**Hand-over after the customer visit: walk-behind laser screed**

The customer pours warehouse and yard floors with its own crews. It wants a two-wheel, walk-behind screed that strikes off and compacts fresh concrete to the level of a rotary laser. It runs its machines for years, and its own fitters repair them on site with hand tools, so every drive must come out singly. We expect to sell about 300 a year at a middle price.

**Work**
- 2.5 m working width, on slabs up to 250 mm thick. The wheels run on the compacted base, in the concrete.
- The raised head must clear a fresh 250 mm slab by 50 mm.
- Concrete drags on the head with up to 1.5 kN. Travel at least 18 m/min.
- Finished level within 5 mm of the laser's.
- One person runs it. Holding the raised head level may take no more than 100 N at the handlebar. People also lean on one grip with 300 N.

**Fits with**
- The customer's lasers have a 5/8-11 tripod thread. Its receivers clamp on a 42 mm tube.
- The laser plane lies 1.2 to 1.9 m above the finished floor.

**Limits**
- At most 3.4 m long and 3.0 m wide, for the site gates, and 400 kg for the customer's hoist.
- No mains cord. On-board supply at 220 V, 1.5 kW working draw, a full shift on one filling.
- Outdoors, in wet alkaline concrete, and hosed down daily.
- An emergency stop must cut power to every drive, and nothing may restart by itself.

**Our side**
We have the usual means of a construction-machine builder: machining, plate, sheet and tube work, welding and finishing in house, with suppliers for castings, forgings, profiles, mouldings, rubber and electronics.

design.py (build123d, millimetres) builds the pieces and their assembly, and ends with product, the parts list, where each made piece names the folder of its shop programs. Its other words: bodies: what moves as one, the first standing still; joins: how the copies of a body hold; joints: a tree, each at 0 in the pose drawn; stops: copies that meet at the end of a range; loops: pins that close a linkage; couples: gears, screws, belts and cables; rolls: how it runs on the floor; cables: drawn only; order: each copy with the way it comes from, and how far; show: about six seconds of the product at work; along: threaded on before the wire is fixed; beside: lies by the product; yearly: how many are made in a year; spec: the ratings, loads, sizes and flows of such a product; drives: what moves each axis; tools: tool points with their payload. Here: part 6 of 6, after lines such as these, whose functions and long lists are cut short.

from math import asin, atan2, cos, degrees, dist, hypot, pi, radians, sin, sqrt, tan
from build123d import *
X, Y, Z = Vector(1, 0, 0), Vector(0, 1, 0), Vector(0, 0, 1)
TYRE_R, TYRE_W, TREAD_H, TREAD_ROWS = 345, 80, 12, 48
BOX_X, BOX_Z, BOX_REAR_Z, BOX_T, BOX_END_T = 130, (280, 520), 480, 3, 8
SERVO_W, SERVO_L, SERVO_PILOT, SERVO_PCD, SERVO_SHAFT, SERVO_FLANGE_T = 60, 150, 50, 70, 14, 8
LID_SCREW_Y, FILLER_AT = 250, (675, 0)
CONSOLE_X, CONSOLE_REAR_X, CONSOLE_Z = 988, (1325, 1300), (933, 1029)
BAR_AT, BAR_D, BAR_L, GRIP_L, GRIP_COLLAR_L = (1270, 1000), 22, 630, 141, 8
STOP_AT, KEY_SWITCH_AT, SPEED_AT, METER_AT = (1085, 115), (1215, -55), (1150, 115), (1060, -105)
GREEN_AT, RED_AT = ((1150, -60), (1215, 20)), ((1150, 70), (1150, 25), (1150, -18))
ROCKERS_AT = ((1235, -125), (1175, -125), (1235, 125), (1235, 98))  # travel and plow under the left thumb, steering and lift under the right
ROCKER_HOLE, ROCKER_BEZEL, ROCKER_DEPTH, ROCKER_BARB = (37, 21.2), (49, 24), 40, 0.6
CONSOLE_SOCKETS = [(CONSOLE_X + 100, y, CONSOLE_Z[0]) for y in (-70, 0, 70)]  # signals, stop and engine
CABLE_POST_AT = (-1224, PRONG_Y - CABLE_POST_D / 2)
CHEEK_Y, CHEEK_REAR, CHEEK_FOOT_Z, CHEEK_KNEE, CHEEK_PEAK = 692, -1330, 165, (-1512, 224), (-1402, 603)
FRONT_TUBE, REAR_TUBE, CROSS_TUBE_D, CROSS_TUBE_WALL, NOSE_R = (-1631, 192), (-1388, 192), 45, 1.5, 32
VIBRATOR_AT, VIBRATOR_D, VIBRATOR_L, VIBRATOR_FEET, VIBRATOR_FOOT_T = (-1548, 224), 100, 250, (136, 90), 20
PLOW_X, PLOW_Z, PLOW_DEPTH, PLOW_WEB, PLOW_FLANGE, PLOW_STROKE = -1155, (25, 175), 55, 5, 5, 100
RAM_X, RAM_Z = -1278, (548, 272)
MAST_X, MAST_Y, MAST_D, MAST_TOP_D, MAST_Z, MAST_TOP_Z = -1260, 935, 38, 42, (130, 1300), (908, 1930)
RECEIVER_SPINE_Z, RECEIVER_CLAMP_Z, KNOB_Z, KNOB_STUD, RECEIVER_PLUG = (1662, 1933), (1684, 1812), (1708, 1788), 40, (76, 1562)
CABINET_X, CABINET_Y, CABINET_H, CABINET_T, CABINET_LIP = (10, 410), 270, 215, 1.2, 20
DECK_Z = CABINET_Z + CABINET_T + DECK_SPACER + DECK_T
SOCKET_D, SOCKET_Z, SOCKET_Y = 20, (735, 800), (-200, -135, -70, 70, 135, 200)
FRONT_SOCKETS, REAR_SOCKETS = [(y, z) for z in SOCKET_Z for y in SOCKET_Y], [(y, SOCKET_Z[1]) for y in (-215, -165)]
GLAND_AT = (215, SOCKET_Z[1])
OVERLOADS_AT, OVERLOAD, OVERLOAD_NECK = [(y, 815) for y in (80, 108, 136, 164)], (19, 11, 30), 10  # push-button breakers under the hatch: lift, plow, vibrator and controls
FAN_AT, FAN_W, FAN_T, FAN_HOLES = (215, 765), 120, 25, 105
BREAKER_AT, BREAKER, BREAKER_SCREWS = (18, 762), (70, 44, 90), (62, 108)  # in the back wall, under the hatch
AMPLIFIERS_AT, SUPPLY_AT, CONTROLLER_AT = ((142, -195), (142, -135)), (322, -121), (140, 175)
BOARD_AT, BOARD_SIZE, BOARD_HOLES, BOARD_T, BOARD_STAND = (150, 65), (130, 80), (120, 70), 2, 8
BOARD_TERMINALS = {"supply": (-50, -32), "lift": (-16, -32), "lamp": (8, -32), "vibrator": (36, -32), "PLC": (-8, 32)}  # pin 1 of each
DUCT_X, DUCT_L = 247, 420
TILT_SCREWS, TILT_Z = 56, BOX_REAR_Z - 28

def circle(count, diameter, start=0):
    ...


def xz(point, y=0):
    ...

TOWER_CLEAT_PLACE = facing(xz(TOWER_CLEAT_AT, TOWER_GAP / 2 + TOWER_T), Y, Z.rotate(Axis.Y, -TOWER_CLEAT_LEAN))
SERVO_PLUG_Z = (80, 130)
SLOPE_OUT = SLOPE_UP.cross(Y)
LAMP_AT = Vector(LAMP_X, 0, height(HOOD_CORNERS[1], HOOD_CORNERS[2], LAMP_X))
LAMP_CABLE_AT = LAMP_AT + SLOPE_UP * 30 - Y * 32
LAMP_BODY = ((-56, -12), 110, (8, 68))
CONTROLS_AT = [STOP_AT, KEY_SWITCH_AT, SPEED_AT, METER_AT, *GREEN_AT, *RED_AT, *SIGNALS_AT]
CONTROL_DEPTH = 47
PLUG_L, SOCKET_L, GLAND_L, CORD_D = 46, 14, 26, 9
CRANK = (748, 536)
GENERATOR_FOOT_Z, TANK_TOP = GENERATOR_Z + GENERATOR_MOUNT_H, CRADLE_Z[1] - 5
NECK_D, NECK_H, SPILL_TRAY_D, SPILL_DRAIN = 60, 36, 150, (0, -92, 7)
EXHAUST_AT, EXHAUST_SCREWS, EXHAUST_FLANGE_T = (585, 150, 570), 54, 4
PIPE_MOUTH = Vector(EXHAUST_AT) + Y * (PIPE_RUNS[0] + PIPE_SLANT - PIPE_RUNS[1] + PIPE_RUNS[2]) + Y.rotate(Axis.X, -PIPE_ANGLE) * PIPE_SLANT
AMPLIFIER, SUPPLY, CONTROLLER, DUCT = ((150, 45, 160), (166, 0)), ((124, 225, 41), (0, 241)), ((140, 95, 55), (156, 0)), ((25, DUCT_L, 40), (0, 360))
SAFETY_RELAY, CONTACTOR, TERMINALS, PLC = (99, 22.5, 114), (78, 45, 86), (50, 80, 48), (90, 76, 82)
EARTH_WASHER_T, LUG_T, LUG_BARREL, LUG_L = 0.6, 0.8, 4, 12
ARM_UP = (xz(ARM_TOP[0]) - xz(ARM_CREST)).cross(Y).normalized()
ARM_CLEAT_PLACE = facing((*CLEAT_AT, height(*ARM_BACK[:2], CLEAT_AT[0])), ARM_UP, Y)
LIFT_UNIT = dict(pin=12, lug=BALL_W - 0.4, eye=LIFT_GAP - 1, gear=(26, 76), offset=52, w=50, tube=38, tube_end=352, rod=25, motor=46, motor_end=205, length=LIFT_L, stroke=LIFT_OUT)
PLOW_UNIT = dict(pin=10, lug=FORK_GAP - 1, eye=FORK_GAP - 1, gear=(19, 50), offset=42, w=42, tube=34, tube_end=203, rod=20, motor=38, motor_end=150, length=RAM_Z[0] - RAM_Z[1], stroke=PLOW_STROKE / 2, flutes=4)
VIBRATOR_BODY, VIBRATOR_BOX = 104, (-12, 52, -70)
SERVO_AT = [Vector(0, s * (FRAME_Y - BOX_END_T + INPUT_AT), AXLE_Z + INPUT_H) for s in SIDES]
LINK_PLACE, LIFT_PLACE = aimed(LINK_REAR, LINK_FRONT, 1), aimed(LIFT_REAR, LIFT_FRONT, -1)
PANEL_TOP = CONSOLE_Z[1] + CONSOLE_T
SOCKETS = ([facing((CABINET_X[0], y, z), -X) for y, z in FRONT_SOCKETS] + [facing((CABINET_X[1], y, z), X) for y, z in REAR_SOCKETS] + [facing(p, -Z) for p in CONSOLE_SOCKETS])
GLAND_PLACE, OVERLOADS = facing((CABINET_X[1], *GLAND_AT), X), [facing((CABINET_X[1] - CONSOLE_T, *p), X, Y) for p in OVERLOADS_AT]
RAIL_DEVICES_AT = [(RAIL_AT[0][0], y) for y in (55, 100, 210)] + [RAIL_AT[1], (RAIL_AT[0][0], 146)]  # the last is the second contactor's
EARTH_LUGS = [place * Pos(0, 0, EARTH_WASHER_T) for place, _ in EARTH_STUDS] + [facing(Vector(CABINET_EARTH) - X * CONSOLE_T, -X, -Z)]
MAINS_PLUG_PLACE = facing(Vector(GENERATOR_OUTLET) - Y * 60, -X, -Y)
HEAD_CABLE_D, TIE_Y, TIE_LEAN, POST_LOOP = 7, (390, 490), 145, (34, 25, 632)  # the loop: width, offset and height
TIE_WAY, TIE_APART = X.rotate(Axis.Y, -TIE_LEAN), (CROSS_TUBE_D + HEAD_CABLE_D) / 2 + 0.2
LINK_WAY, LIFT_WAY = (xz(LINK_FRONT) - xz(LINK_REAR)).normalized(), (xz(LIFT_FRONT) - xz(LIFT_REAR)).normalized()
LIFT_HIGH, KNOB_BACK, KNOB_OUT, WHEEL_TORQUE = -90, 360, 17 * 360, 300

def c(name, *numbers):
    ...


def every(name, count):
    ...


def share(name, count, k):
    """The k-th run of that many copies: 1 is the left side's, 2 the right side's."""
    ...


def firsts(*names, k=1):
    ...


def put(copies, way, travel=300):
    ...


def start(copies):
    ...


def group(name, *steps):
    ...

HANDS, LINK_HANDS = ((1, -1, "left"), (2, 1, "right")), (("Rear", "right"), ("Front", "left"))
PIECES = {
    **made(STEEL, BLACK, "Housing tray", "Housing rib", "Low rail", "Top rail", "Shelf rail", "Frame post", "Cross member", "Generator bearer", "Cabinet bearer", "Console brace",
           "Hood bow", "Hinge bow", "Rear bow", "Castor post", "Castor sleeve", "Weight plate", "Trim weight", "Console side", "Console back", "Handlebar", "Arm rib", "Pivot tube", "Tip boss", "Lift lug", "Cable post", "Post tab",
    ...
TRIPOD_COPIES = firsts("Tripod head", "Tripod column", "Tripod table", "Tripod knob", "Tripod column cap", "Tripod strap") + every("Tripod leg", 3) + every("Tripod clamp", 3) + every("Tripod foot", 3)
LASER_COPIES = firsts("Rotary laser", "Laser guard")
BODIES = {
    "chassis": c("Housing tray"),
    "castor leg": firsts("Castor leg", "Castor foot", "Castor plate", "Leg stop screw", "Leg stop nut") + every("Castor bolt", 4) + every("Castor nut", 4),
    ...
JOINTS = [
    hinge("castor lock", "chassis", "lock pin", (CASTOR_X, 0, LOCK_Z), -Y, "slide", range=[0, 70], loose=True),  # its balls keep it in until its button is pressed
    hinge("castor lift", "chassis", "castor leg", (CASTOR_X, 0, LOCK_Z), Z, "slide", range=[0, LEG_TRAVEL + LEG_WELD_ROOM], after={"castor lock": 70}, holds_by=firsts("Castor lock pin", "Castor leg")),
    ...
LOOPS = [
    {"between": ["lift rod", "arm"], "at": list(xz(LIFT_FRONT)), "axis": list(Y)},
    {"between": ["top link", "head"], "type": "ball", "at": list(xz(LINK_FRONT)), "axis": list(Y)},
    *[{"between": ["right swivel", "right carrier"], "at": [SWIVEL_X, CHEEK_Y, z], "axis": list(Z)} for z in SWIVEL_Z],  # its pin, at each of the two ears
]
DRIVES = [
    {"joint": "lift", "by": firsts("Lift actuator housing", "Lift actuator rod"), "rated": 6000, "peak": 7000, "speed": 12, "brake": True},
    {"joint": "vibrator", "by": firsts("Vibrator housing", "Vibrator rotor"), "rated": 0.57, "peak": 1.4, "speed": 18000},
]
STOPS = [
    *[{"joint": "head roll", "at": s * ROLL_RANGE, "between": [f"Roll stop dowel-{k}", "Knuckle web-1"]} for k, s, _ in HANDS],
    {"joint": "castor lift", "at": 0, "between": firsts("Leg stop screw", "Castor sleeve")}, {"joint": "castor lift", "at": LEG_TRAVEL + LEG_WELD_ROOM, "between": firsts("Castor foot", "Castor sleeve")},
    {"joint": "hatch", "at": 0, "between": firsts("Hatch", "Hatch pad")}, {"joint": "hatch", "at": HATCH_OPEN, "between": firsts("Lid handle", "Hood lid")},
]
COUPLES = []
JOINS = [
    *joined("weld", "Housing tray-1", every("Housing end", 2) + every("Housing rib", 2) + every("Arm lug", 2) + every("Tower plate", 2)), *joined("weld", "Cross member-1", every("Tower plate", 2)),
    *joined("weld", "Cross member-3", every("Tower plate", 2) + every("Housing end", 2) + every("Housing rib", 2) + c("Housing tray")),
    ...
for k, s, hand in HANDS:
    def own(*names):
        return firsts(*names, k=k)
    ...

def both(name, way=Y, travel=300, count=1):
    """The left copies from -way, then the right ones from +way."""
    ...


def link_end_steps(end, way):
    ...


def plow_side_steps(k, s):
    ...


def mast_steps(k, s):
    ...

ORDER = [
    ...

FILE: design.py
    group("head", start(c("Cross plate")), put(["@left A plate"], -Y, 100), put(["@right A plate"], Y, 100), put(every("Cross tube", 2), Y, 1000),
          put(c("Cheek", 1), -Y, 100), put(c("Cheek", 3), Y, 100), put(c("Cheek", 2), -Y, 100), put(c("Cheek", 4), Y, 100), put(every("Cheek strip", 2), -X, 100), put(every("Cheek foot", 2), -Z, 100),
          *both("Tube plug", travel=30, count=2), put(["@roll pivot"], X, 150), put(every("Roll washer", 4), -X, 60), put(every("Roll screw with thread lock", 4), -X, 60),
          put(["@float"], -Z, 200), put(every("Mount top screw with thread lock", 6), Z, 500), *plow_side_steps(1, -1), *plow_side_steps(2, 1),
          put(every("Hanger spacer", 2), X, 40), put(["@plow"], X, 150), *[put(every(name, 4), X, 40) for name in ("Hanger washer", "Hanger bolt with thread lock")]),
    put(["@head"], -X, 500), put(c("Arm pin", 2), -Y, 260), put(c("Pin circlip", 3), -Y, 30), put(c("Pin circlip", 4), Y, 30),
    group("top link", start(c("Top link tube")), *link_end_steps("Rear", -LINK_WAY), *link_end_steps("Front", LINK_WAY)),
    put(["@top link"], Z), put(firsts("Link rear bolt", "Link front bolt"), -Y, 120), put(every("Link nut", 2), Y, 40),
    *mast_steps(1, -1), *mast_steps(2, 1),
    *[step for k, way in ((1, ARM_UP), (2, Y)) for step in (put(c("Cable cleat", k), way, 30), put(share("Cleat screw", 2, k), way, 30))], {"put": c("Post tie") + every("Tube tie", 4), "in_place": "tied"},
    # hood
    *[group(f"{hand} panel", start(c(f"{hand.title()} panel")), put(c("Edge trim", k), Z - X, 30)) for k, _, hand in HANDS],
    *[step for k, s, hand in HANDS for step in (put([f"@{hand} panel"], Y * s, 90), put(share("Panel screw", 3, k), Y * s, 40))],

    group("lid", start(c("Hood lid")), put(c("Lamp grommet"), SLOPE_OUT, 20), put(firsts("Lamp body", "Lamp lens"), SLOPE_OUT, 50), put(c("Lamp screw"), -SLOPE_OUT, 30)),
    put(["@lid"], Z, 500), put(every("Lid screw", 6) + c("Hatch pad"), Z, 50),
    group("hatch", start(c("Hatch")), put(c("Lid handle"), Z, 30), put(every("Handle screw", 2), -Z, 30), put(firsts("Latch housing", "Latch knob"), Z, 60), put(c("Latch nut"), -Z, 60),
          put(every("Hinge fixed leaf", 2) + every("Hinge moving leaf", 2), Z, 30), put(every("Hatch screw", 4), Z, 30), put(every("Hatch nut", 4), -Z, 30)),
    put(["@hatch"], Z, 100), put(every("Hinge screw", 4), Z, 40), put(c("Latch tongue"), -Z, 20), put(c("Latch screw"), -Z, 20),
    put(TRIPOD_COPIES, Y), put(LASER_COPIES, Z, 50),
]


# ---------------------------------------------------------------- cables


def cable(d, *way, radius=0, finish="black rubber"):
    """Corners, rounded to the radius where there is room. A body's name among them says what carries those that follow."""
    body, corners = "chassis", []
    for item in way:
        if isinstance(item, str):
            body = item
        else:
            corners.append((body, Vector(item)))
    legs = [b - a for (_, a), (_, b) in zip(corners, corners[1:])]
    ways = [leg.normalized() for leg in legs]
    bends = [0, *(tan(radians(a.get_angle(b)) / 2) for a, b in zip(ways, ways[1:])), 0]
    room = [leg.length / (a + b) for leg, a, b in zip(legs, bends, bends[1:])]
    through = [(*corners[0], ways[0])]
    for k, (body, p) in enumerate(corners[1:-1]):
        reach = min(radius or 5 * d, *room[k:k + 2]) * bends[k + 1]
        through += [(body, p - ways[k] * reach, ways[k]), (body, p + ways[k + 1] * reach, ways[k + 1])]
    through.append((*corners[-1], ways[-1]))
    apart = [a for a, b in zip(through, through[1:]) if (a[1] - b[1]).length > 0.5] + through[-1:]
    return {"d": d, "finish": finish, "through": [[body, list(p), list(way)] for body, p, way in apart]}


def wire(d, a, b, level, finish="grey rubber"):
    """From one terminal to another, across at that height."""
    return cable(d, a, (a[0], a[1], level), (b[0], b[1], level), b, finish=finish)


def ducted(a, b, lane, finish):
    """From one terminal to another through the wiring duct; four lanes lie side by side."""
    x, low, way = DUCT_X + 4.5 * (lane % 4 - 1.5), DECK_Z + 14 + 6 * (lane // 4), 1 if b[1] > a[1] else -1
    over_a, over_b = (max(p[2], DECK_Z + DUCT[0][2]) + 16 for p in (a, b))
    return cable(3, a, (a[0], a[1], over_a), (x, a[1], over_a), (x, a[1] + way, low), (x, b[1] - way, low), (x, b[1], over_b), (b[0], b[1], over_b), b, finish=finish)


def terminal(at, size, count, k, off=0):
    """The k-th plug on top of a device."""
    w, _, h = size[0]
    return at[0] + w * ((k + 0.5) / count - 0.5) + off, at[1], DECK_Z + h + 8


def pole(k, size, side, off=0):
    """A screw terminal on a shoulder of the k-th rail device."""
    return RAIL_DEVICES_AT[k][0] + side * 0.39 * size[0], RAIL_DEVICES_AT[k][1] + off, DECK_Z + 0.7 * size[2]


def strip(name, k, side):
    """The k-th terminal of a bridged group on the strip; its two sides are one conductor."""
    return pole(2, TERMINALS, side, STRIP_PITCH * (STRIP.index(name) + k - (len(STRIP) - 1) / 2))


def main_pole(k, side, second=False):
    """On the first contactor, or on the second, which follows it in series."""
    return pole(4 if second else 1, CONTACTOR, side, CONTACTOR_PITCH * (k - 2))


def to_overload(k, side, end, level, d=3, finish="red rubber"):
    """From the line or the load tab of the k-th push-button breaker to a terminal."""
    tab = (OVERLOADS[k] * Pos(5 * side, 0, -OVERLOAD[2])).position
    return cable(d, tab, tab - X * 14, (tab.X - 14, tab.Y, level), (end[0], end[1], level), end, finish=finish)


def board_terminal(name, off=0):
    return BOARD_AT[0] + BOARD_TERMINALS[name][0] + off, BOARD_AT[1] + BOARD_TERMINALS[name][1], DECK_Z + BOARD_STAND + BOARD_T + 8


def breaker_pole(end, off=0):
    """On the breaker's back: the supply comes in at the top (1) and leaves at the bottom (-1)."""
    return CABINET_X[1] - BREAKER[0], BREAKER_AT[0] + off, BREAKER_AT[1] + end * 30


def from_breaker(off, to, finish):
    x, y, z = breaker_pole(-1, off)
    return cable(3, (x, y, z), (x - 20, y, z), (x - 20, y, 780), (to[0], to[1], 780), to, finish=finish)


def plugged(n, *beyond):
    """From the plug in the n-th socket of the bulkhead, straight out to x = beyond."""
    y, z = FRONT_SOCKETS[n]
    return [(x, y, z) for x in (CABINET_X[0] - PLUG_L, *beyond)]


def inlet(n, to, level, d=4, finish="grey rubber", pin=0):
    """From the back of the n-th socket to a terminal."""
    back, inward = (SOCKETS[n] * Pos(0, 0, -SOCKET_L)).position + Y * pin, X if n < len(FRONT_SOCKETS) else -X
    turn = back + inward * (16 if back.Z > SOCKET_Z[0] else 32)
    return cable(d, back, turn, (turn.X, turn.Y, level), (to[0], to[1], level), to, finish=finish)


def lug(k, beyond=0):
    """On the axis of the k-th earth lug's barrel."""
    return (EARTH_LUGS[k] * Pos(LUG_L + beyond, 0, LUG_BARREL / 2 + 0.1)).position


def to_console(n, lane, turn):
    """From the n-th socket in the cabinet's back over the tank to its socket under the console."""
    y, z = REAR_SOCKETS[n]
    x, end, low = CONSOLE_SOCKETS[n]
    return [(REAR_PLUG_X, y, z), (REAR_PLUG_X + 30, y, z), (REAR_PLUG_X + 30, lane, 865), (turn, lane, 865), (turn + 80, end, 858), (x, end, 858), (x, end, low - PLUG_L)]


def console_pin(n, u=0, v=0):
    x, y, z = CONSOLE_SOCKETS[n]
    return x + u, y + v, z + SOCKET_L


def coiled(s, hand):
    """A receiver's cable: straight at both ends, and a coil that sags between them."""
    plug = Vector(MAST_X + RECEIVER_PLUG[0], s * MAST_Y, RECEIVER_PLUG[1])
    sag = Edge.make_bezier(*[Vector(x, s * y, z) for x, y, z in COIL_SAG])
    turns = [(k / (4 * COIL_TURNS)) ** 0.7 for k in range(4 * COIL_TURNS + 1)]  # its weight stretches the upper turns
    level = Z.cross(sag @ 1 - sag @ 0).normalized()
    coil = []
    for k, u in enumerate(turns):
        way, angle = sag % u, k * pi / 2
        out = level * cos(angle) + way.cross(level) * sin(angle)
        rise = sag.length * (turns[k + 1] - u if u < 1 else u - turns[k - 1]) / (pi / 2)
        coil.append([f"{hand} receiver" if u < 0.5 else "chassis", list(sag @ u + out * COIL_R), list((way * rise + way.cross(out) * COIL_R).normalized())])
    tail = cable(COIL_CABLE, (-385, s * 56, 645), (-330, s * 56, 650), (-150, s * 70, SOCKET_Z[0]), *plugged(2 if s < 0 else 3))
    return {**tail, "through": [[f"{hand} receiver", list(plug), list(-Z)], *coil, *tail["through"]]}


def to_head(n, lane):
    """Under the cleat on the tower, in a loop that the lift draws out, under the cleat on the arm, past the cable post and over the link bolt."""
    y, seat = 8 * lane, HEAD_CABLE_D / 2 + 0.1
    tower, arm = ([(place * Pos(y, u, seat)).position for u in ends] for place, ends in ((TOWER_CLEAT_PLACE, (90, -100)), (ARM_CLEAT_PLACE, (-120, 95))))
    return [*plugged(n, -66), (-80, FRONT_SOCKETS[n][0] - 10, 755 + y), *tower, (-440, 62 + y, 520), "arm", (-620, 96 + y, 432), *arm,
            (CABLE_POST_AT[0] - 40, CABLE_POST_AT[1] + POST_LOOP[1] + y, POST_LOOP[2] + 24), "head", (-1335, 44 + y, 740), (-1425, 39 + y, 758), (-1540, 40 + y, 612), (-1628, 46 + y, 512)]


def to_ram(s):
    """Tied along the rear cross tube, and up to the actuator's gearbox."""
    x, _, z = xz(REAR_TUBE) + TIE_WAY * TIE_APART
    hand = "left" if s < 0 else "right"
    return [(x, s * 290, z), (x, s * (CHEEK_Y - 125), z), (x, s * (CHEEK_Y - 60), z + 40), (-1310, s * (CHEEK_Y - 36), 320), f"{hand} barrel", (-1215, s * (CHEEK_Y - 36), 405), (-1170, s * CHEEK_Y, 514),
            (RAM_X + PLOW_UNIT["offset"] + PLOW_UNIT["w"] / 2, s * CHEEK_Y, 514)]


COIL_CABLE, COIL_R, COIL_TURNS = 3.5, 11.5, 78
COIL_SAG = [(-1168, 917, 1505), (-1000, 730, 1130), (-740, 437, 615), (-425, 84, 643)]
LIFT_GLAND = (LIFT_PLACE * Pos(LIFT_UNIT["offset"], 0, LIFT_UNIT["gear"][0])).position
VIBRATOR_GLAND = xz(VIBRATOR_AT) + Vector(-62, 0, VIBRATOR_BOX[2])
MAINS_CORD = (MAINS_PLUG_PLACE * Pos(35, 0, 15)).position
REAR_PLUG_X, LIVE, DC, EARTH = CABINET_X[1] + PLUG_L, "brown rubber", "red rubber", "green rubber"
HEAVY, NEUTRAL, MINUS = 4.5, "blue rubber", "black rubber"  # HEAVY: one core of 4 mm2
MAINS_INLET, SPILL_NIPPLE = (GLAND_PLACE * Pos(0, 0, -SOCKET_L)).position, Vector(*FILLER_AT, TANK_TOP) + SPILL_DRAIN
CONSOLE_TERMINALS = [(*p, PANEL_TOP - CONTROL_DEPTH) for p in CONTROLS_AT[1:]] + [(*p, PANEL_TOP - ROCKER_DEPTH) for p in ROCKERS_AT]
STRIP, STRIP_PITCH = ["24 V"] * 2 + ["0 V"] * 2 + ["controls"] * 2 + ["neutral"] * 2 + ["earth"] * 4, 6.2
LINE, LOAD, CONTACTOR_PITCH, COIL = 1, -1, 9, 4  # each contactor's poles: 0 for 24 V, 1 and 2 for the amplifiers, 3 for the vibrator; then its coil
ACTUATOR_TABS = [(place * Pos(5 * LINE, 0, -OVERLOAD[2])).position for place in OVERLOADS[:2]]

# Rails
#   220 V, 10 A: generator > plug > cord, wired in through its gland > earth-leakage breaker > 24 V supply (3 A), and > the linked line side of the first contactor's poles 1 to 3
#   load side of the second contactor's poles 1 and 2: a servo amplifier each (2.5 A, 8 A peak); of pole 3: 2 A breaker > relay K4 > vibrator (1.2 A); their neutrals return by the terminal strip
#   24 V, 25 A, in cores of 4 mm2: supply > terminal strip > pole 0 of both contactors > two 10 A breakers > relay board (lift and lamp; its own 15 A fuse backs the breaker), and > levelling controller (1.5 mm2)
#   24 V for the controls, ahead of the contactors: terminal strip > 4 A breaker > terminal strip > PLC, safety relay, servo brakes and fan (0.75 mm2)
#   earth: cord > terminal strip > studs on mounting plate, cabinet, chassis and console; supply, amplifiers, servos and vibrator have an earth core
#   all five breakers are reset under the hatch, without tools; sockets 1, 6 and 12 give out 220 V on shrouded contacts, and have a keying of their own
# Loads and inputs
#   wheel servos and brakes: their amplifiers, sockets 1 and 6; encoders: the amplifiers, sockets 2 and 5; speed and direction: pulses from the PLC
#   the amplifiers limit the servos to 2.2 N m, which is 600 N m at the wheel, and stop them before the brakes close
#   receivers: levelling controller, sockets 3 and 4; tilt sensor: PLC, socket 8; lamp: relay K3 and a 2 A fuse, socket 7
#   lift actuator, 8 A: relays K1 and K2, socket 9; plow actuators, 4 A each: levelling controller, sockets 10 and 11; vibrator: K4, socket 12
#   console: PLC, sockets 13 and 15; travel, steering, lift and plow jog run only while a thumb holds their rocker; the key grounds the engine's ignition through socket 17
#   emergency stop, sockets 14 and 16: both contacts go to the safety relay, which drops both contactors, each of which cuts the 220 V and the 24 V of every drive, and tells the PLC
#   the safety relay stays off when the stop is let out, until the first green button resets it, and only if the mirror contacts of both contactors have closed
CABLES = [
    *[coiled(s, hand) for _, s, hand in HANDS],
    *[cable(d, (-SERVO_W / 2 - 22, SERVO_AT[k].Y, SERVO_AT[k].Z + z), (x, SERVO_AT[k].Y, SERVO_AT[k].Z + z), (x, FRONT_SOCKETS[n][0], 660), *plugged(n, x)[::-1])
      for d, x, z, sockets in ((8, -95, SERVO_PLUG_Z[0], (0, 5)), (6, -75, SERVO_PLUG_Z[1], (1, 4))) for k, n in enumerate(sockets)],
    cable(4, LAMP_AT + (LAMP_BODY[0][1], -32, 45), LAMP_CABLE_AT + SLOPE_OUT * 33.5, LAMP_CABLE_AT - SLOPE_OUT * 35, (-60, -200, 850), *plugged(6, -60)[::-1]),
    cable(5, (BOX_X - BOX_T - 15, 0, TILT_Z + 40), (BOX_X - BOX_T - 15, 0, 594), (-56, 0, 594), (-56, -170, 650), (-56, -170, SOCKET_Z[1]), *plugged(7, -56)[::-1]),
    cable(7, "lift barrel", LIFT_GLAND, LIFT_GLAND - LIFT_WAY * 50, "chassis", (-170, 0, 560), (-75, 0, 660), (-75, 0, SOCKET_Z[1]), *plugged(8, -75)[::-1], radius=60),
    cable(7, *to_head(9, -1), (-1680, 15, 400), (-1640, -25, 270), (-1612, -120, 234), (-1590, -205, 232), (-1500, -250, 210), *to_ram(-1), radius=200),
    cable(7, *to_head(10, 1), (-1760, 125, 410), (-1740, 180, 280), (-1640, 215, 226), (-1500, 225, 215), *to_ram(1), radius=200),
    cable(7, *to_head(11, 0), (-1700, 62, 410), (-1655, 70, 262), (-1712, 80, 225), (-1700, 60, 140), VIBRATOR_GLAND - X * 55, VIBRATOR_GLAND, radius=200),
    cable(CORD_D, MAINS_INLET, (REAR_PLUG_X + 30, *GLAND_AT), (REAR_PLUG_X + 30, 80, GLAND_AT[1] - 20), MAINS_CORD - Y * 40, MAINS_CORD),
    cable(9, *to_console(0, -215, 790)), cable(7, *to_console(1, -165, 770)),
    cable(10, SPILL_NIPPLE, SPILL_NIPPLE - Y * 40, (620, -200, SPILL_NIPPLE.Z), (620, -256, SPILL_NIPPLE.Z + 10), (620, -252, 360), radius=30),  # the spill tray's drain hose
    cable(5, Vector(CONSOLE_SOCKETS[2]) - Z * PLUG_L, (*CONSOLE_SOCKETS[2][:2], 858), (872, CONSOLE_SOCKETS[2][1], 858), (872, CONSOLE_SOCKETS[2][1], 660), (872, -100, 600), (CRANK[0] + 75, -100, 600)),
    *[wire(2, console_pin(0, *pin), end, CONSOLE_Z[0] + 26 + k) for k, (pin, end) in enumerate(zip(circle(len(CONSOLE_TERMINALS), 14), CONSOLE_TERMINALS))],
    wire(3, console_pin(1, -4), (*STOP_AT, PANEL_TOP - CONTROL_DEPTH), 972, DC), wire(3, console_pin(2), (KEY_SWITCH_AT[0] + 6, KEY_SWITCH_AT[1], PANEL_TOP - CONTROL_DEPTH), 972),
    wire(2, console_pin(1, 0, -5), (GREEN_AT[0][0] + 6, GREEN_AT[0][1], PANEL_TOP - CONTROL_DEPTH), 968, DC),
    cable(3, console_pin(1, 4), Vector(console_pin(1, 4)) + Z * 18, lug(3, 22) + Z * 27, lug(3, 22), lug(3), finish=EARTH),
    cable(3, lug(4), lug(4, 100), lug(2, 80), lug(2), finish=EARTH),

    *[inlet(n, terminal(AMPLIFIERS_AT[k], AMPLIFIER, 3, 0, off), 840, finish=finish) for sockets, off, finish in (((0, 5), -10, "orange rubber"), ((1, 4), 10, "grey rubber")) for k, n in enumerate(sockets)],
    *[inlet(n, terminal(CONTROLLER_AT, CONTROLLER, 3, 0, off), 768) for n, off in ((2, 8), (3, -8))],
    inlet(6, board_terminal("lamp"), 844, finish=DC), inlet(7, pole(3, PLC, -1, -25), 832),
    inlet(8, board_terminal("lift"), 830, finish=DC), *[inlet(n, terminal(CONTROLLER_AT, CONTROLLER, 3, 1, off), 828, finish=DC) for n, off in ((9, 8), (10, -8))],
    inlet(11, board_terminal("vibrator"), 836, finish=LIVE, pin=-4), inlet(11, strip("neutral", 1, 1), 842, finish=NEUTRAL, pin=4),
    inlet(12, pole(3, PLC, -1, 25), 834), *[inlet(13, pole(0, SAFETY_RELAY, 1, 2 * pin + 4), 832 + pin, 3, DC, pin) for pin in (-6, -2, 2)], inlet(13, strip("earth", 0, 1), 840, 3, EARTH, 6),
    # 220 V
    cable(4, MAINS_INLET, MAINS_INLET - X * 80, (MAINS_INLET.X - 80, *breaker_pole(1)[1:]), breaker_pole(1), finish=LIVE),
    cable(3, MAINS_INLET, MAINS_INLET - X * 16, (MAINS_INLET.X - 16, MAINS_INLET.Y, 750), (*strip("earth", 3, 1)[:2], 750), strip("earth", 3, 1), finish=EARTH),
    cable(3, breaker_pole(-1, -12), Vector(breaker_pole(-1, -12)) - X * 20, (320, SUPPLY_AT[1], 732), (*terminal(SUPPLY_AT, SUPPLY, 2, 1)[:2], 732), terminal(SUPPLY_AT, SUPPLY, 2, 1), finish=LIVE),
    from_breaker(14, strip("neutral", 0, 1), NEUTRAL), from_breaker(4, main_pole(1, LINE), LIVE), *[wire(3, main_pole(k, LINE), main_pole(k + 1, LINE), 726, LIVE) for k in (1, 2)],
    *[wire(3, main_pole(k, LOAD), main_pole(k, LINE, True), 756, LIVE) for k in (1, 2, 3)],
    *[ducted(main_pole(1 + k, LOAD, True), terminal(AMPLIFIERS_AT[k], AMPLIFIER, 3, 2, 6), k, LIVE) for k in range(2)],
    *[ducted(strip("neutral", k, -1), terminal(AMPLIFIERS_AT[k], AMPLIFIER, 3, 2, -6), 4 + k, NEUTRAL) for k in range(2)],
    to_overload(2, LINE, main_pole(3, LOAD, True), 764, finish=LIVE), to_overload(2, LOAD, board_terminal("vibrator", 10), 786, finish=LIVE),
    # 24 V
    wire(HEAVY, terminal(SUPPLY_AT, SUPPLY, 2, 0, -8), strip("24 V", 0, -1), 778, DC), wire(HEAVY, terminal(SUPPLY_AT, SUPPLY, 2, 0, -20), strip("0 V", 0, -1), 786, MINUS),
    wire(HEAVY, strip("24 V", 0, 1), main_pole(0, LINE), 752, DC), wire(HEAVY, main_pole(0, LOAD), main_pole(0, LINE, True), 756, DC), to_overload(0, LINE, main_pole(0, LOAD, True), 770, HEAVY), cable(HEAVY, ACTUATOR_TABS[0], *[tab - X * 26 for tab in ACTUATOR_TABS], ACTUATOR_TABS[1], finish=DC),
    to_overload(0, LOAD, board_terminal("supply"), 784), wire(HEAVY, strip("0 V", 1, -1), board_terminal("supply", 5), 752, MINUS),
    to_overload(1, LOAD, terminal(CONTROLLER_AT, CONTROLLER, 3, 2), 774), wire(3, strip("0 V", 1, 1), terminal(CONTROLLER_AT, CONTROLLER, 3, 2, 10), 740, MINUS),
    to_overload(3, LINE, strip("24 V", 1, 1), 760, HEAVY), to_overload(3, LOAD, strip("controls", 0, 1), 750),
    ducted(strip("controls", 0, -1), pole(3, PLC, 1, -28), 3, DC), wire(2, strip("controls", 1, 1), pole(0, SAFETY_RELAY, -1, 8), 806, DC),
    cable(3, strip("controls", 1, -1), (*strip("controls", 1, -1)[:2], 720), (FAN_AT[0] + 85, CABINET_Y - 14, 720), (FAN_AT[0] + FAN_W / 2, CABINET_Y - 14, 720), finish=DC),
    # signals
    *[wire(3, pole(3, PLC, 1, -16 + 8 * k), terminal(AMPLIFIERS_AT[k], AMPLIFIER, 3, 1), 836) for k in range(2)],
    wire(2, pole(3, PLC, 1, 10), pole(0, SAFETY_RELAY, -1, -8), 766), wire(2, pole(0, SAFETY_RELAY, -1, -3), (*RAIL_DEVICES_AT[1], DECK_Z + CONTACTOR[2]), 774),  # the second is the mirror contacts', which the next one links in series
    wire(2, *[(*RAIL_DEVICES_AT[k], DECK_Z + CONTACTOR[2]) for k in (1, 4)], 748),
    wire(2, pole(0, SAFETY_RELAY, -1, 3), main_pole(COIL, LOAD), 758, DC), wire(2, main_pole(COIL, LINE), strip("0 V", 0, 1), 768, MINUS),
    wire(2, pole(0, SAFETY_RELAY, -1, 5.5), main_pole(COIL, LOAD, True), 776, DC), wire(2, main_pole(COIL, LINE, True), strip("0 V", 0, 1), 734, MINUS),
    wire(4, pole(3, PLC, 1, 26), board_terminal("PLC"), 750), wire(3, terminal(CONTROLLER_AT, CONTROLLER, 3, 2, -12), pole(3, PLC, -1), 760),
    *[cable(3, lug(k), lug(k, reach), (*list(lug(k, reach))[:2], 724), (*end[:2], 724), end, finish=EARTH) for k, reach, end in ((0, 22, strip("earth", 1, 1)), (1, 50, strip("earth", 2, 1)))],
]

product = {
    "name": "Two-wheel laser concrete screed",
    "yearly": 300,
    "pieces": PIECES,
    "bodies": BODIES,
    "joins": JOINS,
    "joints": JOINTS,
    "stops": STOPS,
    "loops": LOOPS,
    "couples": COUPLES,
    "drives": DRIVES,
    "tools": [{"on": "Plow-1", "at": [PLOW_X, 0, PLOW_Z[0]], "payload_kg": 0}],
    "rolls": {"along": [1, 0, 0], "wheels": [["left wheel", "Tyre-1"], ["right wheel", "Tyre-2"], ["castor wheel", "Castor wheel-1"]]},
    "beside": TRIPOD_COPIES + LASER_COPIES,
    "cables": CABLES,
    "order": ORDER,
    "show": [
        {"move": {"left plow": 25, "right plow": -3, "head roll": 0}, "seconds": 1},
        {"move": {"roll": 700, "vibrator": 7200, "left plow": -3, "right plow": 25, "head roll": 0}, "seconds": 2.5, "steady": True},
        {"move": {"lift": LIFT_HIGH, "left plow": 48, "right plow": 48, "head roll": 0}, "seconds": 1.5},
        {"move": {"head roll": 5, "roll": 300}, "seconds": 0.8},
        {"move": {"head roll": 0, "roll": 0}, "seconds": 0.8},
        {"move": {"lift": 0, "left plow": 0, "right plow": 0, "head roll": 0}, "seconds": 1.2},
    ],
    "spec": {"grams": 307000, "volts": 220, "watts": 1500, "use": "outdoor", "loads": [
        {"on": "Plow-1", "newtons": round(2 * WHEEL_TORQUE * 1000 / TYRE_R), "way": [-1, 0, 0], "at": [PLOW_X, 0, 60]},  # both wheels pull at their rated torque
        {"on": "Handlebar-1", "newtons": 300, "way": [0, 0, -1], "at": [BAR_AT[0], BAR_L / 2 - GRIP_L / 2, BAR_AT[1]]}],
        "flows": [{"of": "exhaust gas", "bar": 0.05, "in": list(Vector(EXHAUST_AT) - Y * 5), "out": list(PIPE_MOUTH - Y * 5), "bore": 20}]},
}
